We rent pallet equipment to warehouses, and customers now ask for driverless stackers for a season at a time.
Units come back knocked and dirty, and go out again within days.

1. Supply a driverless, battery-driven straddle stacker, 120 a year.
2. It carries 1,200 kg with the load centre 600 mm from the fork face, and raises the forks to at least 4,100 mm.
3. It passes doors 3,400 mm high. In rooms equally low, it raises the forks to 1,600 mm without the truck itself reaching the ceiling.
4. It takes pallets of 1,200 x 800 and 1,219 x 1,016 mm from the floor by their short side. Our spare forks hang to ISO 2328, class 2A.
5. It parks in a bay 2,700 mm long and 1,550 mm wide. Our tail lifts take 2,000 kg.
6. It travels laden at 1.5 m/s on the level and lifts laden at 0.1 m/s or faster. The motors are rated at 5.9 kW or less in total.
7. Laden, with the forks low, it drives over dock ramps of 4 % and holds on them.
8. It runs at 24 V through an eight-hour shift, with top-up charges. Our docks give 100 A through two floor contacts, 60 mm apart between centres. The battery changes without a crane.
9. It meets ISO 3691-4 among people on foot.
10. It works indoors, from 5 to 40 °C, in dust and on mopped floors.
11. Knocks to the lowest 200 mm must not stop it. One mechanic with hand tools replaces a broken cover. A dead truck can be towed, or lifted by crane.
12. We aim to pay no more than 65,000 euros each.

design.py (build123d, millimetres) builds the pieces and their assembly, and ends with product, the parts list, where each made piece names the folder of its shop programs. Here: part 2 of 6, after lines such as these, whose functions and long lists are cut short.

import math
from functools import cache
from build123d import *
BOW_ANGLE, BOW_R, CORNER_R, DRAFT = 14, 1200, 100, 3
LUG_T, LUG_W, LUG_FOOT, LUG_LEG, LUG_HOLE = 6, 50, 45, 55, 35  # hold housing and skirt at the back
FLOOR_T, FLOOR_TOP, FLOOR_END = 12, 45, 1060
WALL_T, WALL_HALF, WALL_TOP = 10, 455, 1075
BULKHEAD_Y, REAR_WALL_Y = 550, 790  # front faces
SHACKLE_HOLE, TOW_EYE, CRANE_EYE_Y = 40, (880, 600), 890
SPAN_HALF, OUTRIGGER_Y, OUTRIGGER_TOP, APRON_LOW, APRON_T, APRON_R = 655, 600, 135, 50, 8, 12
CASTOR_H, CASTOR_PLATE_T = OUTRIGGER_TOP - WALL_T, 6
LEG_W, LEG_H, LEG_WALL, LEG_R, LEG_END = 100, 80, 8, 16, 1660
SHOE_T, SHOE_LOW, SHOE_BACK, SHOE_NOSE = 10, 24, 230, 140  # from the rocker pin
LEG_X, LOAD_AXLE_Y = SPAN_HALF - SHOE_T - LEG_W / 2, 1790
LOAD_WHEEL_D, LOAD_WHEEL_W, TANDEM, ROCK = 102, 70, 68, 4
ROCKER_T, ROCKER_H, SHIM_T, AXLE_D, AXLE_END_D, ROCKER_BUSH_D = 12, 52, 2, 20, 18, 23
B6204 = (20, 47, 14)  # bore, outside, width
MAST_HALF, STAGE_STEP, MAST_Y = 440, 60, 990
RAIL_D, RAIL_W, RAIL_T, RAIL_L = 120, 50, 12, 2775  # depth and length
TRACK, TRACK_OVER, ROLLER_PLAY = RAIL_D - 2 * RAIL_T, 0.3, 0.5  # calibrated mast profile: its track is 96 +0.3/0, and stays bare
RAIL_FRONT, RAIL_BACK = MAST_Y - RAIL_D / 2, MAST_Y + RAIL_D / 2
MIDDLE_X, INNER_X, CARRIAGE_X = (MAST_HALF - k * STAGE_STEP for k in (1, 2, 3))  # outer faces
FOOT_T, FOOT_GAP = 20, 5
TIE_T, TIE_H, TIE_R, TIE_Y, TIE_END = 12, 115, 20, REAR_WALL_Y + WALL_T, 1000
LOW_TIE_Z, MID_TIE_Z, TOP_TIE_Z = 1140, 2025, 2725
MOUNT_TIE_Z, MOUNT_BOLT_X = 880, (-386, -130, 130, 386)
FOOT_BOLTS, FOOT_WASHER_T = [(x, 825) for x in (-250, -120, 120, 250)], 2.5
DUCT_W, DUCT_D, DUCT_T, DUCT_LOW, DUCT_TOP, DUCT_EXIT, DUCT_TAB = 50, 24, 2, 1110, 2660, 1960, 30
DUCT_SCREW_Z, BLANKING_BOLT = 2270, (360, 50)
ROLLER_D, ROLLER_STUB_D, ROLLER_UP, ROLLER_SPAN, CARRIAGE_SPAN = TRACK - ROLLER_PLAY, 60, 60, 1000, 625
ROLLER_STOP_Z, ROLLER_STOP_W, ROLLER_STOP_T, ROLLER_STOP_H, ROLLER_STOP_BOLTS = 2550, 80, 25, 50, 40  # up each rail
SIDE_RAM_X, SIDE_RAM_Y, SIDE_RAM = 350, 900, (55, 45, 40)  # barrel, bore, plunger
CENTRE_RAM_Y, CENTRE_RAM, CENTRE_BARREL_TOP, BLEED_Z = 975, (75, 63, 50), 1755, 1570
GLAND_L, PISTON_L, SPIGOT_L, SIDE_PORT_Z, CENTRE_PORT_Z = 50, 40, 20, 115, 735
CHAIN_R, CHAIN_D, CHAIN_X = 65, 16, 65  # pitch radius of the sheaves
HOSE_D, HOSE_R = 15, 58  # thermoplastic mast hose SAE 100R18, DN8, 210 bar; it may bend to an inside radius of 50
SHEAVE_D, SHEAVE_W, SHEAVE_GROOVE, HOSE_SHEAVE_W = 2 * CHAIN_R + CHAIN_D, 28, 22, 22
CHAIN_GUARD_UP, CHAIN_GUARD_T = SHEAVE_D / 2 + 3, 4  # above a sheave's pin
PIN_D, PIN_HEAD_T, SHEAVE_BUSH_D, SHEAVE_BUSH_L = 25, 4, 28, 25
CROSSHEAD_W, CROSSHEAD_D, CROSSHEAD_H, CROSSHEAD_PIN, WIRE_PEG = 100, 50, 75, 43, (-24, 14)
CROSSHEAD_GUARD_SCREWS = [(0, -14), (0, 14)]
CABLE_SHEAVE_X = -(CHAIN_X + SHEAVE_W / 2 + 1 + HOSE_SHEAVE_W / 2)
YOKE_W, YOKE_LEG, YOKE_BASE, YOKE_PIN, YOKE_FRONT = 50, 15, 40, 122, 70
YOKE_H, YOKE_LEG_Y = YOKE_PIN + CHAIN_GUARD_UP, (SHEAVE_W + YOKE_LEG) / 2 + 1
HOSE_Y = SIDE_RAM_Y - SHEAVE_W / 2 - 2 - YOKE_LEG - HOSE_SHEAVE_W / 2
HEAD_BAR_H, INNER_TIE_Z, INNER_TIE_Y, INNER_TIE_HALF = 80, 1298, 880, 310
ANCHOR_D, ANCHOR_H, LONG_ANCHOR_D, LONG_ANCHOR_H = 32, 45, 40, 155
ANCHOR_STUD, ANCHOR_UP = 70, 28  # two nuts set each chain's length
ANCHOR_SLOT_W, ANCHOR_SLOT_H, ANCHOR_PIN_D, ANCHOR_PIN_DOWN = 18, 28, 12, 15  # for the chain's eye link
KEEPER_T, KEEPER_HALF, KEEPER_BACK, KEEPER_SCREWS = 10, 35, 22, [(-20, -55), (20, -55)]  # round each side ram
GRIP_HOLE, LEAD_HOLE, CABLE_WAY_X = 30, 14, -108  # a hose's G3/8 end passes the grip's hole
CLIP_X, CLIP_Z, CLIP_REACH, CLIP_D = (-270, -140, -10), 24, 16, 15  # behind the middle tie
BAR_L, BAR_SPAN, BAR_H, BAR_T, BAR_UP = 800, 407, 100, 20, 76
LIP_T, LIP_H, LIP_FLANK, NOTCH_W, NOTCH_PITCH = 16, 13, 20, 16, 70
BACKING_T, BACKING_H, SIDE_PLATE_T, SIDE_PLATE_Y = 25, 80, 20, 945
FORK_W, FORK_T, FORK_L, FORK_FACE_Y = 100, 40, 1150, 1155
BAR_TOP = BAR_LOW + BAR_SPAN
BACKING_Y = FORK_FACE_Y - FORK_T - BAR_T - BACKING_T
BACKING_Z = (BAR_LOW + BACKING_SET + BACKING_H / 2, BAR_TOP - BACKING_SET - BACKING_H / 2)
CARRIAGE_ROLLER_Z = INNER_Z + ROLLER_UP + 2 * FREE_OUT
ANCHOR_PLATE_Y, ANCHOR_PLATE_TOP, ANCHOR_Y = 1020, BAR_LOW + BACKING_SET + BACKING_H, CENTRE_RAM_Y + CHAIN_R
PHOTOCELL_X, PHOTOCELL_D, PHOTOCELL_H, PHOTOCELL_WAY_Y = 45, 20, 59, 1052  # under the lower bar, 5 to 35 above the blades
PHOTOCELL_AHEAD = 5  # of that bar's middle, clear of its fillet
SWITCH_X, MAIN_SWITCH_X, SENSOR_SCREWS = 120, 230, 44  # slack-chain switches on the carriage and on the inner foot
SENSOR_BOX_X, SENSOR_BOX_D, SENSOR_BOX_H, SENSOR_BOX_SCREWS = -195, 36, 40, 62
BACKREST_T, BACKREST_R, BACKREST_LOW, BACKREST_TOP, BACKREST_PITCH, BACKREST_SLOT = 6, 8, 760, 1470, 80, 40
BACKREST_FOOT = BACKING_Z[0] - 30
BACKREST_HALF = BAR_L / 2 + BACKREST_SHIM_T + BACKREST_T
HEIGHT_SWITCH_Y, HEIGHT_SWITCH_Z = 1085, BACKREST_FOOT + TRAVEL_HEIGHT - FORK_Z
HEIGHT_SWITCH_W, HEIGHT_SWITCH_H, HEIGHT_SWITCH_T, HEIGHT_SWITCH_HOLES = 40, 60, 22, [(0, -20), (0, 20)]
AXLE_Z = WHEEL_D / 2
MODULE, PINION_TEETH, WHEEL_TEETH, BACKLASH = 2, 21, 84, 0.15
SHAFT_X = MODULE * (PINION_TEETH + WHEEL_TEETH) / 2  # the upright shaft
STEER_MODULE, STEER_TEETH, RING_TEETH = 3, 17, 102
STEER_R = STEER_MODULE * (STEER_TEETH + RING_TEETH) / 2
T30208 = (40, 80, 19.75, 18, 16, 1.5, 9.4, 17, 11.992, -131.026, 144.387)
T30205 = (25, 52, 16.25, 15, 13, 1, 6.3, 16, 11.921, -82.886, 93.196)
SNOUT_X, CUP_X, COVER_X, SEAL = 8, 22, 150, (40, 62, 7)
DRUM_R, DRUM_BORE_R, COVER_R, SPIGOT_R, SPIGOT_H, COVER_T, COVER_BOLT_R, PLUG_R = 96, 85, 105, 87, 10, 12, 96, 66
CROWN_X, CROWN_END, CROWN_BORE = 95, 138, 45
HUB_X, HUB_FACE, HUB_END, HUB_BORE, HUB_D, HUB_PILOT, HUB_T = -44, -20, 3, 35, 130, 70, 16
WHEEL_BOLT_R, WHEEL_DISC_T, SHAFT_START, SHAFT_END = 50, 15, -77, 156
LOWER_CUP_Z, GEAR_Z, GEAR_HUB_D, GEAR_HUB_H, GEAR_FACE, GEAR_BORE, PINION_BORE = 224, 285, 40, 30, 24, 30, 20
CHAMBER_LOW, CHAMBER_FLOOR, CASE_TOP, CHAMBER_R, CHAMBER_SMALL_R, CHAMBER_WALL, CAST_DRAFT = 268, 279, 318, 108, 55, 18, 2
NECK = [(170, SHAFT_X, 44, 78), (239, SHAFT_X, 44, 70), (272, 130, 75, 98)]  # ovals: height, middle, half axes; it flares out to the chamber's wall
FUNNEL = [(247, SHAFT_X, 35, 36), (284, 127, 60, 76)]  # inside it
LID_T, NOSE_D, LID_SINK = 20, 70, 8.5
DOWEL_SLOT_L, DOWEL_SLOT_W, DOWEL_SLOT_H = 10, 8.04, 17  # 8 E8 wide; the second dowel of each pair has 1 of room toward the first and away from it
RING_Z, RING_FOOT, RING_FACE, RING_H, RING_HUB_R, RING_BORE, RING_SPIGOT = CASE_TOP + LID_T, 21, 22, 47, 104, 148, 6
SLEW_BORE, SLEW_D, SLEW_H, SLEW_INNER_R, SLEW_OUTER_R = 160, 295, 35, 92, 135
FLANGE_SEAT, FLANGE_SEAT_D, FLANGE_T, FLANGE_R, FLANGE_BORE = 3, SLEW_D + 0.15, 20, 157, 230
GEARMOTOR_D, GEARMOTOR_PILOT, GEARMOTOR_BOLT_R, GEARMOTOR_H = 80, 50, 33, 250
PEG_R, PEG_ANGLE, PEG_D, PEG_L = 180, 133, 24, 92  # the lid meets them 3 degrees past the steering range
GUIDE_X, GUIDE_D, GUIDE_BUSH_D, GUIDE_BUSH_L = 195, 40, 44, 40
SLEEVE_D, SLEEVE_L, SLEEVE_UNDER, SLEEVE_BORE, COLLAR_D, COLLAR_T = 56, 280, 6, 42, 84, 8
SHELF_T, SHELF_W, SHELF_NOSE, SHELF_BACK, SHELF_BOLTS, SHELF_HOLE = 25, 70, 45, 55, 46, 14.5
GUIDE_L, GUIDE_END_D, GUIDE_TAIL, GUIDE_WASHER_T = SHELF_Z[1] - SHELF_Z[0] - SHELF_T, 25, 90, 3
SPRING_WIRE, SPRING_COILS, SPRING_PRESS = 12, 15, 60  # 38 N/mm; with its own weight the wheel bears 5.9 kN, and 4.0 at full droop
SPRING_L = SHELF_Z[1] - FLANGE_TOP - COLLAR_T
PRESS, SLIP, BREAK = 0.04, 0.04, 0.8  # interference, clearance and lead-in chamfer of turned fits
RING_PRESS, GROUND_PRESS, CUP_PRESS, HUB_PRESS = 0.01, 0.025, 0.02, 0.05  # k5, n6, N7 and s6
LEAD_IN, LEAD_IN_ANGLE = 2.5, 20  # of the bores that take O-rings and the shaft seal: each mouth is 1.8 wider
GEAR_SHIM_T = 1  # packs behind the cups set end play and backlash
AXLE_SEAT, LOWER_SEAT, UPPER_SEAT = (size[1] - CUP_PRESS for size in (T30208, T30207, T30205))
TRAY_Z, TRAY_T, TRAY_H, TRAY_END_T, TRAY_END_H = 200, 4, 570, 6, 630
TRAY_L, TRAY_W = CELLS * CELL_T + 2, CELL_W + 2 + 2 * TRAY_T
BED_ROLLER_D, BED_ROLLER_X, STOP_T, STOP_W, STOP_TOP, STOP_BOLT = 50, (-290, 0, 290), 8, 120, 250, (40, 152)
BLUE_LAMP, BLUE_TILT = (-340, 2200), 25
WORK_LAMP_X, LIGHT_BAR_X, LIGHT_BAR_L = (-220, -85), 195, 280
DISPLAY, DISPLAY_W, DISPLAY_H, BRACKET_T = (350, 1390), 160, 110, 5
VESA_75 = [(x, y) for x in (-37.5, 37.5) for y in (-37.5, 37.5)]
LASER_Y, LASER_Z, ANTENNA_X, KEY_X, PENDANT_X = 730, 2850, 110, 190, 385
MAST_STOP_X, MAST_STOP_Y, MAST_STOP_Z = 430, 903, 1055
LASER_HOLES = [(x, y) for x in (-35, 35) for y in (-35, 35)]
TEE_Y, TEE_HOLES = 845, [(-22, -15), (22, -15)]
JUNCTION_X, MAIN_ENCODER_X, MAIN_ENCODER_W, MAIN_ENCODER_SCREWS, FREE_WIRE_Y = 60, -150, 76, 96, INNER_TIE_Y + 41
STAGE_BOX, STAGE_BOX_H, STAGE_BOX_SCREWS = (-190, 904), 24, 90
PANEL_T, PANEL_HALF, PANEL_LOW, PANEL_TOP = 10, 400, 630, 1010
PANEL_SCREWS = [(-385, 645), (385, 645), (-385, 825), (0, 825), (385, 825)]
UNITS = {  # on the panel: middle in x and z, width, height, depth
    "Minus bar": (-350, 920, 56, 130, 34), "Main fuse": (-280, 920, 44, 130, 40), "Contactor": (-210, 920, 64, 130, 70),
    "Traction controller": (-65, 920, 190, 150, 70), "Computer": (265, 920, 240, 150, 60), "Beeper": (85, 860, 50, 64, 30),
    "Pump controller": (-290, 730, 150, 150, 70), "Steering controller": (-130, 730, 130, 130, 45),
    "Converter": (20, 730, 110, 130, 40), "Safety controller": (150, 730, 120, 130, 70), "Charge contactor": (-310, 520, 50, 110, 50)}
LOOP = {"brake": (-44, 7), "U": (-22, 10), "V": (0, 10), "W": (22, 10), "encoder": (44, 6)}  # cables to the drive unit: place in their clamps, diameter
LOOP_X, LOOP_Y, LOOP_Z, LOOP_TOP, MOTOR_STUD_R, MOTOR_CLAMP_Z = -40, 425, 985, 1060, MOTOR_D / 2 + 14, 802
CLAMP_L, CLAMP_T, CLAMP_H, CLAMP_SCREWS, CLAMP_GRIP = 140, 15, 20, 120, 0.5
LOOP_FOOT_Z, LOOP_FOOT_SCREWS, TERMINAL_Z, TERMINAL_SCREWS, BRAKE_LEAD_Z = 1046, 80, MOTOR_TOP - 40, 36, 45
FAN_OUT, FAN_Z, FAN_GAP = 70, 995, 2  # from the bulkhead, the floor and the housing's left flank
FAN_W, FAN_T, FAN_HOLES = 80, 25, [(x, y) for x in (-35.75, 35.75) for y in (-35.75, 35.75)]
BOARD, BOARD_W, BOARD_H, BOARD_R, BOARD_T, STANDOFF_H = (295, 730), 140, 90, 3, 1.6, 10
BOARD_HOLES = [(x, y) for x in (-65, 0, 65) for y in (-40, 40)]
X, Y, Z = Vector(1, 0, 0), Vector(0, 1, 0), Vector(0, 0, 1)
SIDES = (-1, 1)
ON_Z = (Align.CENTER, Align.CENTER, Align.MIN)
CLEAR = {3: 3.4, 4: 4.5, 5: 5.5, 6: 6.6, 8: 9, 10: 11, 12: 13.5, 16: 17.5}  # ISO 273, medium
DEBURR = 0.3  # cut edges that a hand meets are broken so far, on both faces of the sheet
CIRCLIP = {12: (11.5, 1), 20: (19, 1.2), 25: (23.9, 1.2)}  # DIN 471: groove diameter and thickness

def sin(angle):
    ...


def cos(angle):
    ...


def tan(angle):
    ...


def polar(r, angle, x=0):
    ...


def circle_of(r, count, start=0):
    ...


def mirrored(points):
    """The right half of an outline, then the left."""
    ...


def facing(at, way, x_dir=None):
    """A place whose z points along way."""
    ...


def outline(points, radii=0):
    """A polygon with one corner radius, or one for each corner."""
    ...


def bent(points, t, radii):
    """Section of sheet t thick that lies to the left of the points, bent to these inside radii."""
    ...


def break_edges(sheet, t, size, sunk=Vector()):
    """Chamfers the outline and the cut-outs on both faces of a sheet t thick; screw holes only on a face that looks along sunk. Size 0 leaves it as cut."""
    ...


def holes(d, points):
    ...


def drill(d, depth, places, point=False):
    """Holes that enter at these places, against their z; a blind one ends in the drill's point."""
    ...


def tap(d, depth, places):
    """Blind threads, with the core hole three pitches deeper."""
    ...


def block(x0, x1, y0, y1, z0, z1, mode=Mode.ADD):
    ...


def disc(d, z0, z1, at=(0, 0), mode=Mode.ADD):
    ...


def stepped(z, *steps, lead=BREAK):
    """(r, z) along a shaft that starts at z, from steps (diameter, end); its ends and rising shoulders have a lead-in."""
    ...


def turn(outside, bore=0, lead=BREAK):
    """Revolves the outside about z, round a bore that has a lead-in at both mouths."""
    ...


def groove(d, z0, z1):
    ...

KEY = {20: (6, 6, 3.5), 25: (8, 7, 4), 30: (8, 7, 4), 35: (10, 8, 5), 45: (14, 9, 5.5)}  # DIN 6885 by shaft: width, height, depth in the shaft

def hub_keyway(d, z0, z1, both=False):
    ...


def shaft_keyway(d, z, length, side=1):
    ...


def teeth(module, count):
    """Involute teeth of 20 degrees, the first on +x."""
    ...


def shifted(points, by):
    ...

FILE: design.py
def make_apron():
    with BuildPart() as apron:
        section = bent([(WALL_HALF, OUTRIGGER_Y), (SPAN_HALF, OUTRIGGER_Y), (SPAN_HALF, REAR_WALL_Y)], APRON_T, APRON_R)
        extrude(section, (CASTOR_H - APRON_LOW) / 2, both=True)
    return apron.part


def make_leg():
    with BuildPart() as leg:
        with BuildSketch():
            RectangleRounded(LEG_W, LEG_H, LEG_R)
            RectangleRounded(LEG_W - 2 * LEG_WALL, LEG_H - 2 * LEG_WALL, LEG_R - LEG_WALL, mode=Mode.SUBTRACT)
        extrude(amount=LEG_END - TIE_Y)
    return leg.part


def make_leg_shoe(deburr=DEBURR):
    """A channel over the leg's end that holds the rocker; its origin is on the floor under the pin."""
    half = LEG_W / 2 + SHOE_T
    with BuildPart() as shoe:
        section = bent([(half, SHOE_LOW), (half, OUTRIGGER_TOP), (-half, OUTRIGGER_TOP), (-half, SHOE_LOW)], SHOE_T, LEG_R)
        extrude(Plane.XZ * section, SHOE_BACK, both=True)
        side = [(-SHOE_BACK, FLOOR_TOP + LEG_R), (LEG_END - LOAD_AXLE_Y, SHOE_LOW), (SHOE_NOSE - 50, SHOE_LOW), (SHOE_NOSE, FLOOR_TOP + LEG_R),
                (SHOE_NOSE, OUTRIGGER_TOP), (-SHOE_BACK, OUTRIGGER_TOP)]
        extrude(Plane.YZ * outline(side, [10, 20, 20, 20, 0, 0]), half, both=True, mode=Mode.INTERSECT)
        break_edges(shoe, SHOE_T, deburr)
        drill(AXLE_D, 2 * half, [facing((half, 0, LOAD_WHEEL_D / 2), X)])
    return shoe.part


def make_rocker():
    with BuildPart() as rocker:
        with BuildSketch():
            SlotCenterToCenter(2 * TANDEM, ROCKER_H)
            holes(ROCKER_BUSH_D, [(0, 0)])
            holes(AXLE_END_D, [(side * TANDEM, 0) for side in SIDES])
        extrude(amount=ROCKER_T / 2, both=True)
    return rocker.part


def make_wheel_axle():
    """Pressed into both rockers up to its shoulders; the collar lies between the bearings."""
    shoulder, collar = LOAD_WHEEL_W / 2 + SHIM_T, LOAD_WHEEL_W / 2 - B6204[2]
    end, seat = AXLE_END_D + GROUND_PRESS, AXLE_D + RING_PRESS
    with BuildPart() as axle:
        turn(stepped(-shoulder - ROCKER_T, (end, -shoulder), (seat, -collar), (26, collar), (seat, shoulder), (end, shoulder + ROCKER_T), lead=0.4))
    return axle.part


def headed_pin(d, grip, clip=True):
    """The head lies under z = 0; the circlip's groove begins at grip."""
    with BuildPart() as pin:
        turn(stepped(-PIN_HEAD_T, (d + 7, 0), (d - SLIP, grip + 5 * clip)))
        if clip:
            groove(CIRCLIP[d][0], grip, grip + CIRCLIP[d][1] + 0.1)
    return pin.part


ROCKER_GRIP = LEG_W + 2 * SHOE_T + 0.5


def make_rocker_pin():
    return headed_pin(AXLE_D, ROCKER_GRIP)


# ---------------------------------------------------------------- battery

def make_tray_floor():
    with BuildPart() as floor:
        Box(TRAY_L, TRAY_W, TRAY_T, align=ON_Z)
    return floor.part


def make_tray_side():
    with BuildPart() as side:
        Box(TRAY_L, TRAY_H - TRAY_T, TRAY_T, align=(Align.CENTER, Align.MIN, Align.CENTER))
    return side.part


def make_tray_end():
    with BuildPart() as end:
        with BuildSketch():
            right = [(TRAY_W / 2, 0), (TRAY_W / 2, TRAY_H), (TRAY_W / 2 - 25, TRAY_END_H)]
            add(outline(mirrored(right), [0, 0, 15, 15, 0, 0]))
            holes(28, mirrored([(45, TRAY_END_H - 32)]))  # lifting eyes
        extrude(amount=TRAY_END_T)
    return end.part


def make_battery_stop():
    """Bolted inside a sill, it reaches to within 1 of the tray's end; x runs out from the truck's middle."""
    x = WALL_HALF - WALL_T
    with BuildPart() as stop:
        section = bent([(x, STOP_BOLT[1] - 20), (x, STOP_TOP), (TRAY_L / 2 + TRAY_END_T + 1, STOP_TOP)], STOP_T, 12)
        extrude(Plane.XZ * section, STOP_W / 2, both=True)
        drill(8, STOP_T, [facing((x, y, z), X) for y, z in mirrored([STOP_BOLT])])
    return stop.part


# ---------------------------------------------------------------- mast

ROLLER_STOP_AT = [facing((side * ROLLER_STOP_BOLTS / 2, 0, ROLLER_STOP_Z + ROLLER_STOP_H / 2), -Y) for side in SIDES]


def make_mast_rail():
    """Calibrated mast profile along z: the back of its web lies on y = 0, the flanges point to +y."""
    with BuildPart() as channel:
        with BuildSketch():
            half = RAIL_D / 2
            add(outline(mirrored([(half, 0), (half, RAIL_W), (TRACK / 2, RAIL_W), (TRACK / 2, RAIL_T)])))
        extrude(amount=RAIL_L)
        chamfer(channel.edges().filter_by(Plane.XY), DEBURR)  # the sawn ends
        drill(CLEAR[12], RAIL_T, ROLLER_STOP_AT)
    return channel.part


def make_roller_stop():
    """Bolted into a rail once the rollers are in, so that neither carriage nor stage can leave the mast; it stands on z = 0."""
    with BuildPart() as stop:
        Box(ROLLER_STOP_W, ROLLER_STOP_T, ROLLER_STOP_H, align=(Align.CENTER, Align.MIN, Align.MIN))
        drill(12, ROLLER_STOP_T, [Pos(0, 0, -ROLLER_STOP_Z) * at for at in ROLLER_STOP_AT])
    return stop.part


def make_button_tab():
    """Stands edge-on in front of an outer rail; its origin is on the stop button, z looks out."""
    with BuildPart() as tab:
        with BuildSketch():
            back = RAIL_FRONT - MAST_STOP_Y
            add(outline([(-28, -30), (back, -30), (back, 30), (-28, 30)], [10, 0, 0, 10]))
            holes(22.3, [(0, 0)])
        extrude(amount=-BRACKET_T)
    return tab.part


def make_height_tab():
    """Lies on the left outer rail's web and reaches back beside the backrest; its origin is on the height switch, z looks out."""
    with BuildPart() as tab:
        with BuildSketch():
            back, lap, half = -HEIGHT_SWITCH_W / 2, HEIGHT_SWITCH_Y - RAIL_BACK + 30, HEIGHT_SWITCH_H / 2
            add(outline([(back, -half), (lap, -half), (lap, half), (back, half)], 5))
            holes(CLEAR[5], HEIGHT_SWITCH_HOLES)
        extrude(amount=BRACKET_T)
    return tab.part


def tie(*sets, deburr=0, sunk=Vector()):
    """A strap round the front of the fixed mast; sets: a diameter and its holes, in x and height above the lower edge."""
    half = MAST_HALF + TIE_T
    with BuildPart() as strap:
        extrude(bent([(-half, TIE_END - TIE_Y), (-half, 0), (half, 0), (half, TIE_END - TIE_Y)], TIE_T, TIE_R), TIE_H, dir=Z)
        for d, points in sets:
            drill(d, TIE_T, [facing((x, 0, z), -Y) for x, z in points])
        break_edges(strap, TIE_T, deburr, sunk)
    return strap.part


def pair(x, z, apart):
    return [(x - apart / 2, z), (x + apart / 2, z)]


DISPLAY_FOOT, LASER_FOOT = pair(DISPLAY[0], TIE_H / 2, 60), pair(0, TIE_H / 2, 160)
BLUE_FOOT, BAR_FOOT = pair(BLUE_LAMP[0], TIE_H - 20, 50), pair(LIGHT_BAR_X - 10, 22, 26)
WORK_FEET = [(x, 40) for x in WORK_LAMP_X]
JUNCTION_FOOT, MAIN_ENCODER_FOOT = pair(JUNCTION_X, 80, 130), pair(MAIN_ENCODER_X, 80, MAIN_ENCODER_SCREWS)
CLIP_FEET = [(x, CLIP_Z) for x in CLIP_X]
LEAD_WAYS = [(BLUE_LAMP[0], 45), (LIGHT_BAR_X - 50, 22), *[(x + 40, 22) for x in WORK_LAMP_X]]


def make_mount_tie(deburr=DEBURR):
    return tie((CLEAR[16], [(x, TIE_H / 2) for x in MOUNT_BOLT_X]), deburr=deburr)


def make_low_tie(deburr=DEBURR):
    return tie((8, DISPLAY_FOOT), deburr=deburr)


def make_mid_tie(deburr=DEBURR):
    return tie((6, BLUE_FOOT + BAR_FOOT + WORK_FEET + JUNCTION_FOOT + MAIN_ENCODER_FOOT + CLIP_FEET), (10, [BLANKING_BOLT]), (LEAD_HOLE, LEAD_WAYS), deburr=deburr, sunk=-Y)


def make_top_tie(deburr=DEBURR):
    with BuildPart() as strap:
        add(tie((8, LASER_FOOT)))
        drill(SHACKLE_HOLE, TIE_T, [facing((side * (MAST_HALF + TIE_T), CRANE_EYE_Y - TIE_Y, TIE_H / 2), side * X) for side in SIDES])  # crane eyes
        break_edges(strap, TIE_T, deburr)
    return strap.part


def make_mast_foot(deburr=DEBURR):
    with BuildPart() as foot:
        with BuildSketch():
            add(outline(mirrored([(MAST_HALF, TIE_Y), (MAST_HALF, FLOOR_END)]), 6))
            with Locations((0, CENTRE_RAM_Y - 20)):
                RectangleRounded(560, 110, 30, mode=Mode.SUBTRACT)
            holes(CLEAR[12], FOOT_BOLTS)
            holes(CLEAR[16], mirrored([(SIDE_RAM_X, SIDE_RAM_Y)]))
            holes(6, shifted(TEE_HOLES, (0, TEE_Y)))
        extrude(amount=FOOT_T)
        break_edges(foot, FOOT_T, deburr)
    return foot.part


def make_ram_steady():
    """In the corner of the middle tie: carries a side ram's keeper, anchors a chain, and grips a hose or cable."""
    front, clear, run, inner, notch = TIE_Y + TIE_T, MIDDLE_X + 5, SIDE_RAM_X + CHAIN_R, SIDE_RAM_X - KEEPER_HALF, SIDE_RAM_Y - KEEPER_HALF
    with BuildPart() as steady:
        with BuildSketch():
            corners = [(inner, front), (MAST_HALF, front), (MAST_HALF, RAIL_FRONT), (clear, RAIL_FRONT), (clear, notch), (inner, notch)]
            add(outline(corners, [0, TIE_R, 0, 0, 20, 5]))
            holes(8, shifted(KEEPER_SCREWS, (SIDE_RAM_X, SIDE_RAM_Y)))
            holes(CLEAR[16], [(run, SIDE_RAM_Y)])
            holes(GRIP_HOLE, [(run, HOSE_Y)])
        extrude(amount=FOOT_T / 2, both=True)
    return steady.part


def make_ram_keeper():
    """Reaches round a side ram, past its middle, and keeps it from buckling; its origin is on the ram."""
    with BuildPart() as keeper:
        with BuildSketch():
            add(outline(mirrored([(KEEPER_HALF, KEEPER_SCREWS[0][1] - 16), (KEEPER_HALF, KEEPER_BACK)]), 4))
            holes(SIDE_RAM[0] + 1, [(0, 0)])
            Rectangle(2 * KEEPER_BACK, KEEPER_HALF, align=(Align.CENTER, Align.MIN), mode=Mode.SUBTRACT)
            holes(10, KEEPER_SCREWS)
        extrude(amount=KEEPER_T)
    return keeper.part


def make_cable_duct(deburr=DEBURR):
    half = DUCT_W / 2
    with BuildPart() as duct:
        extrude(bent([(-half, DUCT_D), (-half, 0), (half, 0), (half, DUCT_D)], DUCT_T, DUCT_T), DUCT_TOP - DUCT_LOW, dir=Z)
        block(3 * DUCT_T - half, half - 3 * DUCT_T, 0, DUCT_T, DUCT_TOP - DUCT_LOW, TOP_TIE_Z + DUCT_TAB - DUCT_LOW)  # tab to the top tie
        block(-half, 3 * DUCT_T - half, 0, DUCT_D, DUCT_EXIT - DUCT_LOW - 35, DUCT_EXIT - DUCT_LOW + 25, Mode.SUBTRACT)  # way out to the junction box
        drill(CLEAR[5], DUCT_T, [facing((0, 0, DUCT_SCREW_Z - DUCT_LOW), -Y)])
        break_edges(duct, DUCT_T, deburr)
    return duct.part


def make_middle_foot(deburr=DEBURR):
    with BuildPart() as foot:
        with BuildSketch():
            Rectangle(2 * MIDDLE_X, RAIL_D)
            holes(40, [(0, CENTRE_RAM_Y - MAST_Y)])  # room for the centre ram's bolt
        extrude(amount=FOOT_T)
        break_edges(foot, FOOT_T, deburr)
    return foot.part


def make_sheave_yoke():
    """Sits on a side ram's plunger and carries the sheaves: x along the truck from the ram, y up."""
    gap = SHEAVE_W / 2 + 1
    out = gap + YOKE_LEG
    side = [(-YOKE_FRONT, 0), (out, 0), (out, YOKE_H), (gap, YOKE_H), (gap, YOKE_BASE), (-gap, YOKE_BASE), (-gap, YOKE_H), (-out, YOKE_H), (-out, YOKE_BASE), (-YOKE_FRONT, YOKE_BASE)]
    with BuildPart() as yoke:
        extrude(outline(side, [0, 0, 0, 0, 5, 5, 0, 0, 5, 0]), YOKE_W / 2, both=True)
        drill(PIN_D, 2 * out, [facing((out, YOKE_PIN, 0), X)])
        drill(PIN_D, SPIGOT_L + 1.5, [facing((0, 0, 0), -Y)], point=True)
        drill(8, YOKE_W, [Pos(-YOKE_LEG_Y, YOKE_PIN, YOKE_W / 2)])
        tap(6, 14, [facing((side * YOKE_LEG_Y, YOKE_H, 0), Y) for side in SIDES])
        drill(8, YOKE_W, [Pos(0, SPIGOT_L / 2, YOKE_W / 2)])
    return yoke.part


def head_bar(half):
    with BuildPart() as bar:
        Box(2 * half, HEAD_BAR_H, TIE_T, align=(Align.CENTER, Align.MIN, Align.MIN))
    return bar.part


def make_middle_head():
    return head_bar(SIDE_RAM_X + YOKE_W / 2)


def make_inner_head():
    return head_bar(INNER_X - 5)


def make_foot_web():
    """Stands on the inner foot and stiffens it under the centre ram."""
    return head_bar(CARRIAGE_X - 5)


MAIN_SWITCH_FEET = [hole for side in SIDES for hole in pair(side * MAIN_SWITCH_X, SIDE_RAM_Y, SENSOR_SCREWS)]


def make_inner_foot(deburr=DEBURR):
    right = [(INNER_TIE_HALF, INNER_TIE_Y - 5), (INNER_TIE_HALF, RAIL_FRONT), (INNER_X, RAIL_FRONT), (INNER_X, RAIL_BACK)]
    with BuildPart() as foot:
        with BuildSketch():
            add(outline(mirrored(right), [10, 0, 0, 0, 0, 0, 0, 10]))
            holes(CLEAR[16], [(0, CENTRE_RAM_Y), *mirrored([(SIDE_RAM_X - CHAIN_R, SIDE_RAM_Y)])])
            holes(5, MAIN_SWITCH_FEET)
        extrude(amount=FOOT_T)
        break_edges(foot, FOOT_T, deburr)
    return foot.part


FREE_ENCODER_FOOT = pair(0, INNER_TIE_Y + 11, 44)


def make_inner_tie(deburr=DEBURR):
    """Steadies the centre ram under its collar and anchors the free-lift chains; its ears lead hose and cable."""
    run, ear = SIDE_RAM_X - CHAIN_R, HOSE_Y - 25
    right = [(run - 55, INNER_TIE_Y), (run - 14, ear), (INNER_TIE_HALF, ear), (INNER_TIE_HALF, RAIL_FRONT), (130, RAIL_FRONT), (30, CENTRE_RAM_Y + 52)]
    radii = [20, 10, 10, 0, 30, 30]
    with BuildPart() as plate:
        with BuildSketch():
            add(outline(mirrored(right), radii + radii[::-1]))
            holes(CENTRE_RAM[0] + 1, [(0, CENTRE_RAM_Y)])
            holes(CLEAR[16], mirrored([(CHAIN_X, CENTRE_RAM_Y - CHAIN_R)]))
            holes(28, mirrored([(run, SIDE_RAM_Y)]))
            holes(GRIP_HOLE, [*mirrored([(run, HOSE_Y)]), (CABLE_WAY_X, CENTRE_RAM_Y - CHAIN_R)])
            holes(CLEAR[5], FREE_ENCODER_FOOT)
            holes(12, [(WIRE_PEG[0], FREE_WIRE_Y)])  # for the nozzle of the encoder, which hangs under it
            holes(5, pair(*STAGE_BOX, STAGE_BOX_SCREWS))
        extrude(amount=FOOT_T)
        break_edges(plate, FOOT_T, deburr)
    return plate.part


def make_chain_sheave():
    with BuildPart() as sheave:
        turn(stepped(-SHEAVE_W / 2, (SHEAVE_D, SHEAVE_W / 2)), SHEAVE_BUSH_D)
        groove(2 * CHAIN_R - CHAIN_D - 1, -SHEAVE_GROOVE / 2, SHEAVE_GROOVE / 2)
    return sheave.part


def make_hose_sheave():
    with BuildPart() as sheave:
        turn(stepped(-HOSE_SHEAVE_W / 2, (SHEAVE_D, HOSE_SHEAVE_W / 2)), PIN_D + 0.2)
        groove(2 * CHAIN_R - HOSE_D - 1, -HOSE_D / 2 - 0.5, HOSE_D / 2 + 0.5)
    return sheave.part


SHEAVE_PIN_Y = HOSE_Y - HOSE_SHEAVE_W / 2 - 0.5
CROSSHEAD_PIN_X = CABLE_SHEAVE_X - HOSE_SHEAVE_W / 2 - 0.5
CROSSHEAD_GRIP = CHAIN_X + SHEAVE_W / 2 + 0.5 - CROSSHEAD_PIN_X


def make_sheave_pin():
    return headed_pin(PIN_D, RAIL_FRONT - SHEAVE_PIN_Y, clip=False)


def make_crosshead_pin():
    return headed_pin(PIN_D, CROSSHEAD_GRIP)


def make_chain_guard():
    """On a yoke, with its origin between the legs: it keeps chain and hose on their sheaves, and its apron stands before the pin's head."""
    t, apron = CHAIN_GUARD_T, SHEAVE_PIN_Y - PIN_HEAD_T - 0.5 - SIDE_RAM_Y
    with BuildPart() as guard:
        section = bent([(RAIL_FRONT - SIDE_RAM_Y - 1, t), (apron - t, t), (apron - t, -CHAIN_GUARD_UP - 20)], t, t)
        extrude(Plane.YZ * section, YOKE_W / 2, both=True)
        drill(CLEAR[6], t, [Pos(0, side * YOKE_LEG_Y, t) for side in SIDES])
    return guard.part


def make_crosshead_guard():
    """Stands on the crosshead; its wings keep both chains and the cable on their sheaves."""
    t, half, up = CHAIN_GUARD_T, CROSSHEAD_W / 2 - 5, CROSSHEAD_PIN + CHAIN_GUARD_UP - CROSSHEAD_H
    with BuildPart() as guard:
        section = bent([(CROSSHEAD_PIN_X, up), (-half, up), (-half, 0), (half, 0), (half, up), (-CROSSHEAD_PIN_X, up)], t, t)
        extrude(Plane.XZ * section, CROSSHEAD_D / 2, both=True)
        drill(CLEAR[6], t, [Pos(x, y, t) for x, y in CROSSHEAD_GUARD_SCREWS])
    return guard.part


def make_crosshead():
    with BuildPart() as head:
        Box(CROSSHEAD_W, CROSSHEAD_D, CROSSHEAD_H, align=ON_Z)
        drill(PIN_D, CROSSHEAD_W, [facing((CROSSHEAD_W / 2, 0, CROSSHEAD_PIN), X)])
        drill(PIN_D, SPIGOT_L + 1.5, [facing((0, 0, 0), -Z)], point=True)
        drill(8, CROSSHEAD_H - CROSSHEAD_PIN, [Pos(30, 0, CROSSHEAD_H)])
        tap(6, 14, [Pos(x, y, CROSSHEAD_H) for x, y in CROSSHEAD_GUARD_SCREWS])
        drill(8, CROSSHEAD_D / 2, [facing((0, CROSSHEAD_D / 2, SPIGOT_L / 2), Y)])
        drill(6, 15, [facing((WIRE_PEG[0], -CROSSHEAD_D / 2, WIRE_PEG[1]), -Y)], point=True)
    return head.part


def anchor_outside(d, height, stud):
    return stepped(-stud, *[(16, 0)] * bool(stud), (d, height), lead=1.5)


def anchor(d, height, stud):
    """A clevis on an M16 stud, or tapped for a bolt; the shoulder lies on z = 0."""
    with BuildPart() as clevis:
        turn(anchor_outside(d, height, stud))
        if not stud:
            tap(16, 30, [facing((0, 0, 0), -Z)])
        block(-d, d, -ANCHOR_SLOT_W / 2, ANCHOR_SLOT_W / 2, height - ANCHOR_SLOT_H, height, Mode.SUBTRACT)
        drill(ANCHOR_PIN_D, d, [facing((0, d / 2, height - ANCHOR_PIN_DOWN), Y)])
    return clevis.part


def make_chain_anchor():
    return anchor(ANCHOR_D, ANCHOR_H, ANCHOR_STUD)


def make_long_anchor():
    return anchor(LONG_ANCHOR_D, LONG_ANCHOR_H, 0)


# ---------------------------------------------------------------- fork carriage

def make_side_plate(deburr=DEBURR):
    low, top = CARRIAGE_ROLLER_Z - 55, CARRIAGE_ROLLER_Z + CARRIAGE_SPAN + 55
    side = [(SIDE_PLATE_Y, low), (BACKING_Y, low), (BACKING_Y, BAR_TOP), (MAST_Y + 45, top), (SIDE_PLATE_Y, top)]
    with BuildPart() as plate:
        extrude(outline(side, [20, 0, 0, 20, 20]), SIDE_PLATE_T / 2, both=True)
        break_edges(plate, SIDE_PLATE_T, deburr)
    return plate.part

def make_hook_bar(deburr=DEBURR):
    """The forks bear on y = 0; the lip is up, with notches for their lock pins."""
    top = BAR_H / 2
    bevel = [(-BAR_T, top), (-BAR_T, top - (BAR_T - LIP_T) / tan(LIP_FLANK)), (-LIP_T, top)]
    with BuildPart() as bar:
        block(-BAR_L / 2, BAR_L / 2, -BAR_T, 0, -top, top)
        with BuildSketch(Plane.XZ):
            with Locations(*[(k * NOTCH_PITCH, top) for k in range(-5, 6) if abs(k) > 1]):
                RectangleRounded(NOTCH_W, 2 * LIP_H, 2)
        extrude(amount=BAR_T, mode=Mode.SUBTRACT)
        break_edges(bar, BAR_T, deburr)
        extrude(Plane.YZ * outline(bevel), BAR_L / 2, both=True, mode=Mode.SUBTRACT)
    return bar.part


def make_backing_bar():
    with BuildPart() as bar:
        Box(BAR_L, BACKING_T, BACKING_H)
        tap(5, 14, [Pos(x, PHOTOCELL_AHEAD, BACKING_H / 2) for side in SIDES for x, _ in pair(side * PHOTOCELL_X, 0, SENSOR_SCREWS)])
        tap(12, 28, [facing((side * BAR_L / 2, 0, 0), side * X) for side in SIDES])
    return bar.part


SENSOR_FEET = pair(SENSOR_BOX_X, ANCHOR_Y, SENSOR_BOX_SCREWS) + [hole for side in SIDES for hole in pair(side * SWITCH_X, ANCHOR_Y, SENSOR_SCREWS)]


def make_anchor_plate():
    right = [(35, CENTRE_RAM_Y + 58), (48, ANCHOR_PLATE_Y), (CARRIAGE_X - SIDE_PLATE_T, ANCHOR_PLATE_Y), (CARRIAGE_X - SIDE_PLATE_T, BACKING_Y)]
    with BuildPart() as plate:
        with BuildSketch():
            add(outline(mirrored(right)))
            holes(CLEAR[16], mirrored([(CHAIN_X, ANCHOR_Y)]))
            holes(5, SENSOR_FEET)
            holes(LEAD_HOLE, [(0, PHOTOCELL_WAY_Y)])
        extrude(amount=FOOT_T)
    return plate.part


def make_backrest(deburr=DEBURR):
    """Slatted face in the plane of the forks' shanks; its flanges reach down to the ends of both bars."""
    t, half, front = BACKREST_T, BACKREST_HALF, BACKING_Y - 10
    tail, low = FORK_FACE_Y - FORK_T, BACKREST_FOOT
    with BuildPart() as rest:
        section = bent([(half, front), (half, FORK_FACE_Y), (-half, FORK_FACE_Y), (-half, front)], t, BACKREST_R)
        extrude(Plane.XY.offset(low) * section, BACKREST_TOP - low, dir=Z)
        side = [(front, low), (tail, low), (tail, BACKREST_LOW), (FORK_FACE_Y, BACKREST_LOW), (FORK_FACE_Y, BACKREST_TOP), (front, BACKREST_TOP)]
        extrude(Plane.YZ * outline(side, [10, 10, 10, 0, 0, 20]), half, both=True, mode=Mode.INTERSECT)
        with BuildSketch(Plane.XZ.offset(-FORK_FACE_Y)):
            with Locations((0, (BACKREST_LOW + BACKREST_TOP) / 2)), GridLocations(BACKREST_PITCH, 335, 9, 2):
                SlotOverall(295, BACKREST_SLOT, rotation=90)
        extrude(amount=t, mode=Mode.SUBTRACT)
        drill(CLEAR[12], t, [facing((side * half, BACKING_Y + BACKING_T / 2, z), side * X) for side in SIDES for z in BACKING_Z])
        break_edges(rest, t, deburr)
    return rest.part


# ---------------------------------------------------------------- drive unit

ALONG_AXLE = facing((0, 0, AXLE_Z), X)  # z of a turned piece is the unit's x
LID_BOLTS = [polar(CHAMBER_R - CHAMBER_WALL / 2, a, SHAFT_X) for a in (-100, -50, 0, 50, 100)] + [polar(CHAMBER_SMALL_R - CHAMBER_WALL / 2, a) for a in (-120, 120, 180)]
LID_DOWELS = [polar(CHAMBER_R - CHAMBER_WALL / 2, a, SHAFT_X) for a in (-75, 75)]
COVER_BOLTS = circle_of(COVER_BOLT_R, 8, 22.5)
RING_BOLTS, SLEW_BOLTS = circle_of(SLEW_INNER_R, 8, 22.5), circle_of(SLEW_OUTER_R, 8, 22.5)
MOTOR_BOLTS, RING_DOWELS = circle_of(SLEW_INNER_R, 4, 45), circle_of(SLEW_INNER_R, 2, 90)
GEARMOTOR_BOLTS = circle_of(GEARMOTOR_BOLT_R, 4, 45)
PEGS = [polar(PEG_R, side * PEG_ANGLE) for side in SIDES]
FIXTURE_HOLES = [polar(FLANGE_R, side * PEG_ANGLE) for side in SIDES]  # hold the flange while its seats are cut
UPPER_CUP_Z = GEAR_Z + GEAR_HUB_H + T30205[2]
COVER_CUP_X = CROWN_END + T30208[2]
AXLE_FLOOR, LOWER_FLOOR, UPPER_FLOOR, COVER_FLOOR = CUP_X - GEAR_SHIM_T, LOWER_CUP_Z - GEAR_SHIM_T, UPPER_CUP_Z + GEAR_SHIM_T, COVER_CUP_X + GEAR_SHIM_T
BREATHER = polar(80, 30, SHAFT_X)


def chamber(inset, z0, z1, draft=True):
    """The upper chamber round pinion and gear wheel; its underside has draft from the parting at y = 0."""
    small, big = CHAMBER_SMALL_R - inset, CHAMBER_R - inset
    angle = 90 + math.degrees(math.asin((big - small) / SHAFT_X))
    with BuildPart() as room:
        with BuildSketch(Plane.XY.offset(z0)):
            with BuildLine():
                ThreePointArc(polar(small, angle), (-small, 0), polar(small, -angle))
                ThreePointArc(polar(big, -angle, SHAFT_X), (SHAFT_X + big, 0), polar(big, angle, SHAFT_X))
                for side in SIDES:
                    Line(polar(small, side * angle), polar(big, side * angle, SHAFT_X))
            make_face()
        extrude(amount=z1 - z0)
        if draft:
            reach = 2 * CHAMBER_R
            extrude(Plane.YZ * outline(mirrored([(0, z0), (reach, z0 + reach * tan(CAST_DRAFT)), (reach, z1 + 1)])), 2 * reach, both=True, mode=Mode.INTERSECT)
    return room.part


def about_axle(points):
    """A body of revolution about the wheel shaft, from (r, x)."""
    with BuildPart() as body:
        revolve(Plane.XY.offset(AXLE_Z) * outline([(x, r) for r, x in [(0, points[0][1]), *points, (0, points[-1][1])]]), Axis((0, 0, AXLE_Z), X))
    return body.part


def ovals(sections):
    with BuildPart() as body:
        for z, x, along, across in sections:
            with BuildSketch(Plane((x, 0, z))):
                Ellipse(along, across)
        loft(ruled=True)
    return body.part


def case_outside(stock=0):
    """The gear case's outer form, with stock on its two joint faces."""
    with BuildPart() as case:
        add(about_axle([(35, SNOUT_X), (52, SNOUT_X + 2), (55, 52), (61, 58), (DRUM_R - 8, 64), (DRUM_R, 72), (DRUM_R, 122), (COVER_R, 130), (COVER_R, COVER_X + stock)]))
        add(ovals(NECK))
        add(chamber(0, CHAMBER_LOW, CASE_TOP + stock))
    return case.part


def case_inside(stock=0, prints=0):
    """The room for oil and gears, with stock in its seats and prints beyond its three mouths."""
    seal, cup, spigot = SEAL[1] / 2 - stock, AXLE_SEAT / 2 - stock, SPIGOT_R - stock
    spigot = max(spigot, DRUM_BORE_R)
    with BuildPart() as room:
        add(about_axle([(seal, SNOUT_X - prints), (seal, AXLE_FLOOR + stock), (cup, AXLE_FLOOR + stock), (cup, 41.9 - stock), (cup + stock, 42), (42, 44), (43, 62), (52, 70), (DRUM_BORE_R - 6, 75),
                        (DRUM_BORE_R, 81), (DRUM_BORE_R, COVER_X - SPIGOT_H - 2), *[(spigot, COVER_X - SPIGOT_H - 2)] * (not stock), (spigot, COVER_X + prints)]))
        cup = LOWER_SEAT / 2 - stock
        column = [(0, AXLE_Z + 60), (29, AXLE_Z + 60), (29, LOWER_FLOOR + stock), (cup, LOWER_FLOOR + stock), (cup, 243.9 - stock), (cup + stock, 244), (37.5, 246), (37.5, CASE_TOP), (0, CASE_TOP)]
        revolve(Plane.XZ * outline(shifted(column, (SHAFT_X, 0))), Axis((SHAFT_X, 0, 0), Z))
        add(ovals(FUNNEL))
        add(chamber(CHAMBER_WALL, CHAMBER_FLOOR, CASE_TOP + prints))
    return room.part


def lead_in(d, mouth):
    """Flares a bore toward its mouth, whose z looks out, so that a seal slides in unharmed."""
    with Locations(mouth):
        Cone(d / 2, d / 2 + LEAD_IN * tan(LEAD_IN_ANGLE), LEAD_IN, align=(Align.CENTER, Align.CENTER, Align.MAX), mode=Mode.SUBTRACT)


def make_gear_case():
    with BuildPart() as case:
        add(case_outside())
        add(case_inside(), mode=Mode.SUBTRACT)
        lead_in(2 * SPIGOT_R, facing((COVER_X, 0, AXLE_Z), X))
        lead_in(SEAL[1], facing((SNOUT_X, 0, AXLE_Z), -X))
        tap(8, 17, [Pos(x, y, CASE_TOP) for x, y in LID_BOLTS])
        drill(8, 14, [Pos(x, y, CASE_TOP) for x, y in LID_DOWELS], point=True)
        tap(8, 15, [ALONG_AXLE * Pos(x, y, COVER_X) for x, y in COVER_BOLTS])
    return case.part


def make_case_lid():
    """Bedded in liquid flange sealant. Of each pair of dowels, one enters a reamed hole and the other a slot that points at it."""
    with BuildPart() as lid:
        with BuildSketch():
            with Locations((SHAFT_X / 2, 0)):
                SlotCenterToCenter(SHAFT_X, 2 * CHAMBER_R)
            holes(NOSE_D, [(0, 0)])
            holes(10, RING_BOLTS + MOTOR_BOLTS)
            holes(CLEAR[8], LID_BOLTS)
            holes(8, [LID_DOWELS[0], RING_DOWELS[0]])
            holes(12, [BREATHER])  # M12 x 1.5; oil is filled here, up to the spur gears
        extrude(amount=LID_T)
        for at, low in ((LID_DOWELS[1], 0), (RING_DOWELS[1], LID_T - DOWEL_SLOT_H)):
            with BuildSketch(Plane((*at, low))):
                SlotOverall(DOWEL_SLOT_L, DOWEL_SLOT_W, rotation=90)
            extrude(amount=DOWEL_SLOT_H, mode=Mode.SUBTRACT)
        drill(14, LID_SINK, [Pos(x, y, LID_T) for x, y in LID_BOLTS])
        disc(UPPER_SEAT, 0, UPPER_FLOOR - CASE_TOP, (SHAFT_X, 0), Mode.SUBTRACT)
        lead_in(NOSE_D, Pos(0, 0, LID_T))
    return lid.part


def make_case_cover():
    """z is the unit's x."""
    inner, face = COVER_X - SPIGOT_H, COVER_X + COVER_T
    with BuildPart() as cover:
        turn(stepped(inner, (2 * SPIGOT_R - 0.1, COVER_X), (2 * COVER_R, face), (100, face + 6)))
        groove(2 * SPIGOT_R - 4.8, inner + 3, inner + 7)  # O-ring 169 x 3
        cup = AXLE_SEAT / 2
        seat = [(0, inner), (cup + BREAK, inner), (cup, inner + BREAK), (cup, COVER_FLOOR), (cup - 7, COVER_FLOOR), (cup - 7, COVER_FLOOR + 2), (0, COVER_FLOOR + 2)]
        revolve(Plane.XZ * outline(seat), Axis.Z, mode=Mode.SUBTRACT)
        drill(CLEAR[8], COVER_T, [Pos(x, y, face) for x, y in COVER_BOLTS])
        drill(12, face - inner, [Pos(0, -PLUG_R, face)])  # M12 x 1.5, to drain
    return cover.part


HUB_KEY_X, CROWN_KEY_X, WHEEL_KEY_L = (HUB_X + 3 + HUB_END) / 2, (CROWN_X + CROWN_END) / 2, 40


def make_wheel_shaft():
    """z is the unit's x. The seats of hub and crown wheel carry the torque by their grip; the keys only back them up."""
    with BuildPart() as shaft:
        turn(stepped(SHAFT_START, (20, HUB_X + 3), (HUB_BORE + HUB_PRESS, HUB_END), (T30208[0] + GROUND_PRESS, CUP_X + T30208[2]), (52, CROWN_X),
                     (CROWN_BORE + HUB_PRESS, CROWN_END - 0.5), (T30208[0] + GROUND_PRESS, SHAFT_END)))
        groove(16.5, HUB_X - 2, HUB_X + 3)
        for side in SIDES:
            shaft_keyway(HUB_BORE, HUB_KEY_X, WHEEL_KEY_L, side)
        shaft_keyway(CROWN_BORE, CROWN_KEY_X, WHEEL_KEY_L)
    return shaft.part


def make_wheel_hub():
    with BuildPart() as hub:
        turn(stepped(HUB_X, (HUB_PILOT - 0.1, HUB_FACE), (HUB_D, HUB_FACE + HUB_T), (60, HUB_END)), HUB_BORE, lead=0.3)
        hub_keyway(HUB_BORE, HUB_X, HUB_END, both=True)
        drill(12, HUB_T, [Pos(x, y, HUB_FACE + HUB_T) for x, y in circle_of(WHEEL_BOLT_R, 5)])
    return hub.part


def gear(module, count, face, bore, hub=0, under=0, over=0):
    """Teeth from z = 0 to face on a blank whose hub stands out under and over them."""
    with BuildPart() as wheel:
        extrude(teeth(module, count), face, dir=Z)
        if hub:
            disc(hub, -under, face + over)
        low, top, r = -under, face + over, bore / 2
        revolve(Plane.XZ * outline([(0, low), (r + BREAK, low), (r, low + BREAK), (r, top - BREAK), (r + BREAK, top), (0, top)]), Axis.Z, mode=Mode.SUBTRACT)
        hub_keyway(bore, low, top)
    return wheel.part


PINION_FACE, STEER_FACE, GEAR_HUB = GEAR_FACE + 2, RING_FACE + 2, (GEAR_HUB_H - GEAR_FACE) / 2


def make_motor_pinion():
    return gear(MODULE, PINION_TEETH, PINION_FACE, PINION_BORE)


def make_gear_wheel():
    return gear(MODULE, WHEEL_TEETH, GEAR_FACE, GEAR_BORE, GEAR_HUB_D, GEAR_HUB, GEAR_HUB)


def make_steering_pinion():
    return gear(STEER_MODULE, STEER_TEETH, STEER_FACE, PINION_BORE)


def make_ring_gear():
    """Two dowels, pressed into it, set it on the lid, and its spigot centres the slewing bearing."""
    top = RING_H - RING_FOOT
    with BuildPart() as wheel:
        extrude(teeth(STEER_MODULE, RING_TEETH), RING_FACE, dir=Z)
        disc(2 * RING_HUB_R, -RING_FOOT, top)
        turn(stepped(top - 2, (SLEW_BORE - SLIP, top + RING_SPIGOT)))
        disc(RING_BORE, -RING_FOOT, top + RING_SPIGOT, mode=Mode.SUBTRACT)
        drill(CLEAR[10], RING_H, [Pos(x, y, top) for x, y in RING_BOLTS + MOTOR_BOLTS])
        drill(8, 14, [facing((x, y, -RING_FOOT), -Z) for x, y in RING_DOWELS], point=True)
    return wheel.part


def make_drive_flange():
    with BuildPart() as flange:
        with BuildSketch() as shape:
            Circle(FLANGE_R)
            SlotCenterToCenter(2 * GUIDE_X, COLLAR_D + 8)
            SlotCenterPoint((0, -STEER_R / 2), (0, -STEER_R), GEARMOTOR_D + 20)
            for x, y in PEGS:
                SlotCenterPoint((x / 2, y / 2), (x, y), 44)
            fillet([v for v in shape.vertices() if abs(math.hypot(v.X, v.Y) - FLANGE_R) < 0.01], 10)
            holes(FLANGE_BORE, [(0, 0)])
            holes(SLEEVE_D, mirrored([(GUIDE_X, 0)]))
            holes(GEARMOTOR_PILOT, [(0, -STEER_R)])
            holes(CLEAR[6], shifted(GEARMOTOR_BOLTS, (0, -STEER_R)))
            holes(CLEAR[10], SLEW_BOLTS)
            holes(CLEAR[12], PEGS)
            holes(CLEAR[6], FIXTURE_HOLES)
        extrude(amount=FLANGE_T)
        disc(FLANGE_SEAT_D, 0, FLANGE_SEAT, mode=Mode.SUBTRACT)  # seat of the slewing bearing
    return flange.part


def make_guide_sleeve():
    """Welded into the flange up to its collar, at z = 0; its ends are the suspension's stops."""
    low = -FLANGE_T - SLEEVE_UNDER
    top, r = low + SLEEVE_L, GUIDE_BUSH_D / 2
    with BuildPart() as sleeve:
        turn(stepped(low, (SLEEVE_D - SLIP, 0), (COLLAR_D, COLLAR_T), (SLEEVE_D, top)), SLEEVE_BORE, lead=0)
        for z, way in ((low, 1), (top, -1)):  # seats of the bushes
            seat = [(0, z), (r + BREAK, z), (r, z + way * BREAK), (r, z + way * GUIDE_BUSH_L), (0, z + way * GUIDE_BUSH_L)]
            revolve(Plane.XZ * outline(seat), Axis.Z, mode=Mode.SUBTRACT)
    return sleeve.part


def make_guide():
    """Its shoulders hold the shelves apart, the lower one at z = 0; the nut on its long thread draws the spring to its length."""
    top = GUIDE_L + SHELF_T
    with BuildPart() as guide:
        turn(stepped(-SHELF_T - 5, (GUIDE_END_D + PRESS, 0), (GUIDE_D, GUIDE_L), (GUIDE_END_D - SLIP, top - 3), (20, top + GUIDE_TAIL)))
        groove(CIRCLIP[GUIDE_END_D][0], -SHELF_T - CIRCLIP[GUIDE_END_D][1] - 0.1, -SHELF_T)
    return guide.part


def make_guide_shelf():
    """Holds one end of a guide, on which its origin is. Its wide holes let it follow the guide before it is bolted to a guide post."""
    with BuildPart() as shelf:
        block(-SHELF_W / 2, SHELF_W / 2, -SHELF_NOSE, SHELF_BACK, 0, SHELF_T)
        drill(GUIDE_END_D, SHELF_T, [Pos(0, 0, SHELF_T)])
        drill(SHELF_HOLE, SHELF_NOSE + SHELF_BACK, [facing((x, SHELF_BACK, z), Y) for x, z in pair(0, SHELF_T / 2, SHELF_BOLTS)])
    return shelf.part


def make_drive_spring():
    """The coil is drawn as the tube that it fills"""
    with BuildPart() as spring:
        disc(COLLAR_D, 0, SPRING_L)
        disc(COLLAR_D - 2 * SPRING_WIRE, 0, SPRING_L, mode=Mode.SUBTRACT)
    return spring.part


def make_stop_peg():
    with BuildPart() as peg:
        turn(stepped(-PEG_L, (PEG_D, 0)))
        tap(12, 24, [Pos()])
    return peg.part


# ---------------------------------------------------------------- carriers of the electrics

def unit_holes(name):
    """Small units are held at both ends, large ones at their corners."""
    _, _, w, h, _ = UNITS[name]
    return [(x, side * (h / 2 - 7)) for side in SIDES for x in ((0,) if w < 100 else (8 - w / 2, w / 2 - 8))]


UNIT_SCREWS = [hole for name, unit in UNITS.items() for hole in shifted(unit_holes(name), unit)]


def make_control_panel():
    """It lies on the bulkhead, which takes the controllers' heat."""
    with BuildPart() as panel:
        with BuildSketch():
            x, z, w, h, _ = UNITS["Charge contactor"]
            left, right, low = x - w / 2 - 10, x + w / 2 + 10, z - h / 2 - 10
            tab = [(left, PANEL_LOW), (left, low), (right, low), (right, PANEL_LOW)]
            add(outline(mirrored([(PANEL_HALF, PANEL_LOW), (PANEL_HALF, PANEL_TOP)]) + tab, 8))
            holes(CLEAR[8], PANEL_SCREWS)
            holes(5, UNIT_SCREWS)
            holes(3, shifted(BOARD_HOLES, BOARD))
        extrude(amount=PANEL_T)
    return panel.part


def make_fan_bracket():
    """Angle on the bulkhead that holds the fan behind the housing's grille; its origin is on the fan's axis, z looks out."""
    t, heel, half = BRACKET_T, FAN_OUT / cos(DRAFT), FAN_W / 2 + 5
    with BuildPart() as bracket:
        extrude(Plane.YZ * bent([(heel - LUG_FOOT * sin(DRAFT), -LUG_FOOT * cos(DRAFT)), (heel, 0), (-half, 0)], t, t), half, both=True)
        drill(FAN_W - 4, t, [Pos()])
        drill(4, t, [Pos(x, y) for x, y in FAN_HOLES])
    return bracket.part


def make_cable_clamp():
    """One half, parted on y = 0; screwed shut, two of them squeeze each cable's sheath."""
    with BuildPart() as half:
        with BuildSketch():
            add(outline(mirrored([(CLAMP_L / 2, 0), (CLAMP_L / 2, CLAMP_T)])))
            for x, d in LOOP.values():
                holes(d - CLAMP_GRIP, [(x, 0)])
        extrude(amount=CLAMP_H / 2, both=True)
        drill(CLEAR[6], CLAMP_T, [facing((x, CLAMP_T, z), Y) for x, z in pair(0, 0, CLAMP_SCREWS)])
    return half.part


def make_loop_bracket():
    """Reaches from the bulkhead over the panel, and carries the fixed clamp of the drive unit's cables."""
    t, leg, shelf = BRACKET_T, LOOP_Y + CLAMP_T + BRACKET_T, PANEL_TOP + 6
    with BuildPart() as bracket:
        extrude(Plane.YZ * bent([(leg, LOOP_Z - 13), (leg, shelf), (BULKHEAD_Y, shelf), (BULKHEAD_Y, LOOP_FOOT_Z + 14)], t, t), CLAMP_L / 2, both=True)
        drill(6, t, [facing((x, leg, z), Y) for x, z in pair(0, LOOP_Z, CLAMP_SCREWS)])
        drill(CLEAR[8], t, [facing((x, BULKHEAD_Y, z), Y) for x, z in pair(0, LOOP_FOOT_Z, LOOP_FOOT_SCREWS)])
    return bracket.part


def make_loop_post():
    """On the traction motor's terminal block, it carries the clamp that steers with the drive unit."""
    with BuildPart() as post:
        with BuildSketch():
            add(outline(mirrored([(30, TERMINAL_Z - 18), (30, MOTOR_CLAMP_Z - 55), (CLAMP_L / 2, MOTOR_CLAMP_Z - 15), (CLAMP_L / 2, MOTOR_CLAMP_Z + 10)]), 5))
            holes(CLEAR[6], pair(0, TERMINAL_Z, TERMINAL_SCREWS))
            holes(6, pair(0, MOTOR_CLAMP_Z, CLAMP_SCREWS))
        extrude(amount=BRACKET_T)
    return post.part


def make_io_board():
    with BuildPart() as board:
        with BuildSketch():
            RectangleRounded(BOARD_W, BOARD_H, BOARD_R)
            holes(3.2, BOARD_HOLES)
        extrude(amount=BOARD_T)
    return board.part


def make_display_bracket():
    """Its origin is behind the display's middle."""
    foot = LOW_TIE_Z + TIE_H / 2 - DISPLAY[1]
    with BuildPart() as bracket:
        with BuildSketch():
            add(outline(mirrored([(50, foot - 20), (50, 50)]), 8))
            holes(CLEAR[8], [(x - DISPLAY[0], foot) for x, _ in DISPLAY_FOOT])
            holes(CLEAR[4], VESA_75)
            holes(20, [(0, 0)])
        extrude(amount=BRACKET_T)
    return bracket.part


def make_laser_bracket():
    """Its origin is on the front of the top tie's lower edge."""
    top, front = LASER_Z - TOP_TIE_Z, LASER_Y - TIE_Y
    with BuildPart() as bracket:
        extrude(Plane.YZ * bent([(0, 30), (0, top), (front - 60, top)], BRACKET_T, BRACKET_T), ANTENNA_X + 25, both=True)
        drill(CLEAR[8], BRACKET_T, [facing((x, 0, z), Y) for x, z in LASER_FOOT])
        drill(CLEAR[6], BRACKET_T, [Pos(x, front + y, top) for x, y in LASER_HOLES])
        drill(20, BRACKET_T, [Pos(0, front, top)])
        drill(12.5, BRACKET_T, [Pos(side * ANTENNA_X, front, top) for side in SIDES])
    return bracket.part


# ---------------------------------------------------------------- standard parts

ACROSS = {5: 8, 8: 13, 10: 16, 12: 18, 16: 24, 20: 30}


def hexagon(across, z0, z1, mode=Mode.ADD):
    extrude(Plane.XY.offset(z0) * outline(circle_of(across / 2 / cos(30), 6)), z1 - z0, dir=Z, mode=mode)


@cache
def make_cap_screw(d, length):
    head, key = {3: (5.5, 2.5), 4: (7, 3), 5: (8.5, 4), 6: (10, 5), 8: (13, 6), 10: (16, 8), 12: (18, 10)}[d]
    with BuildPart() as screw:
        disc(d, -length, 0)
        disc(head, 0, d)
        hexagon(key, d / 2, d, Mode.SUBTRACT)
    return screw.part


@cache
def make_button_screw(d, length):
    head, key = {5: (9.5, 3), 6: (10.5, 4), 8: (14, 5), 10: (17.5, 6)}[d]
    with BuildPart() as screw:
        turn([(d / 2, -length), (d / 2, 0), (head / 2, 0), (head / 2, 0.08 * d), (0.45 * head, 0.22 * d), (0.36 * head, 0.4 * d), (0.22 * head, 0.55 * d)])
        hexagon(key, 0.15 * d, d, Mode.SUBTRACT)
    return screw.part


@cache
def make_bolt(d, length):
    with BuildPart() as bolt:
        disc(d, -length, 0)
        hexagon(ACROSS[d], 0, {8: 5.3, 10: 6.4, 12: 7.5, 16: 10}[d])
    return bolt.part


@cache
def make_set_screw(length):
    with BuildPart() as screw:
        turn([(2.75, -length), (4, 1.25 - length), (4, 0)])
        hexagon(4, -4, 0, Mode.SUBTRACT)
    return screw.part


@cache
def make_nut(d, height, across=None):
    with BuildPart() as nut:
        hexagon(across or ACROSS[d], 0, height)
        disc(d, 0, height, mode=Mode.SUBTRACT)
    return nut.part


def make_lock_nut():
    """M20, with a nylon insert."""
    with BuildPart() as nut:
        hexagon(ACROSS[20], 0, 18)
        turn([(14.1, 18), (14.1, 22), (12, 24)])
        disc(20, 0, 24, mode=Mode.SUBTRACT)
    return nut.part


@cache
def make_bonding_nut():
    with BuildPart() as nut:
        disc(23, 0, 1.2)
        hexagon(ACROSS[5], 1.2, 5.2)
        disc(5, 0, 5.2, mode=Mode.SUBTRACT)
    return nut.part


@cache
def make_ring(bore, d, length):
    """Washers, shims, bushes, standoffs, bearing rings and, without a bore, dowels."""
    with BuildPart() as ring:
        turn([(d / 2, 0), (d / 2, length)], bore, lead=0)
    return ring.part


@cache
def make_circlip(shaft):
    groove_d, t = CIRCLIP[shaft]
    lug, back, hole, wide, gap = {12: (3.3, 1.8, 1.7, 3.4, 3.3), 20: (4, 2.6, 2, 4, 3.6), 25: (4.4, 3, 2, 4, 4.2)}[shaft]
    inner, across, hanging = groove_d / 2, (gap + wide) / 2, (Align.CENTER, Align.MAX)
    with BuildPart() as clip:
        with BuildSketch() as flat:
            with Locations((0, 0.2 * back)):
                Circle(inner + 0.8 * back)
            with Locations(*pair(0, -0.6 * inner, 2 * across)):
                Rectangle(wide, inner + lug, align=hanging)
            Circle(inner + lug, mode=Mode.INTERSECT)
            Circle(inner, mode=Mode.SUBTRACT)
            Rectangle(gap, inner + 2 * lug, align=hanging, mode=Mode.SUBTRACT)
            fillet(flat.vertices(), 0.15 * back)
            holes(hole, pair(0, -math.sqrt((inner + lug - hole) ** 2 - across**2), 2 * across))
        extrude(amount=t)
    return clip.part


@cache
def make_key(shaft, length):
    with BuildPart() as key:
        with BuildSketch():
            SlotOverall(length, KEY[shaft][0])
        extrude(amount=KEY[shaft][1])
    return key.part
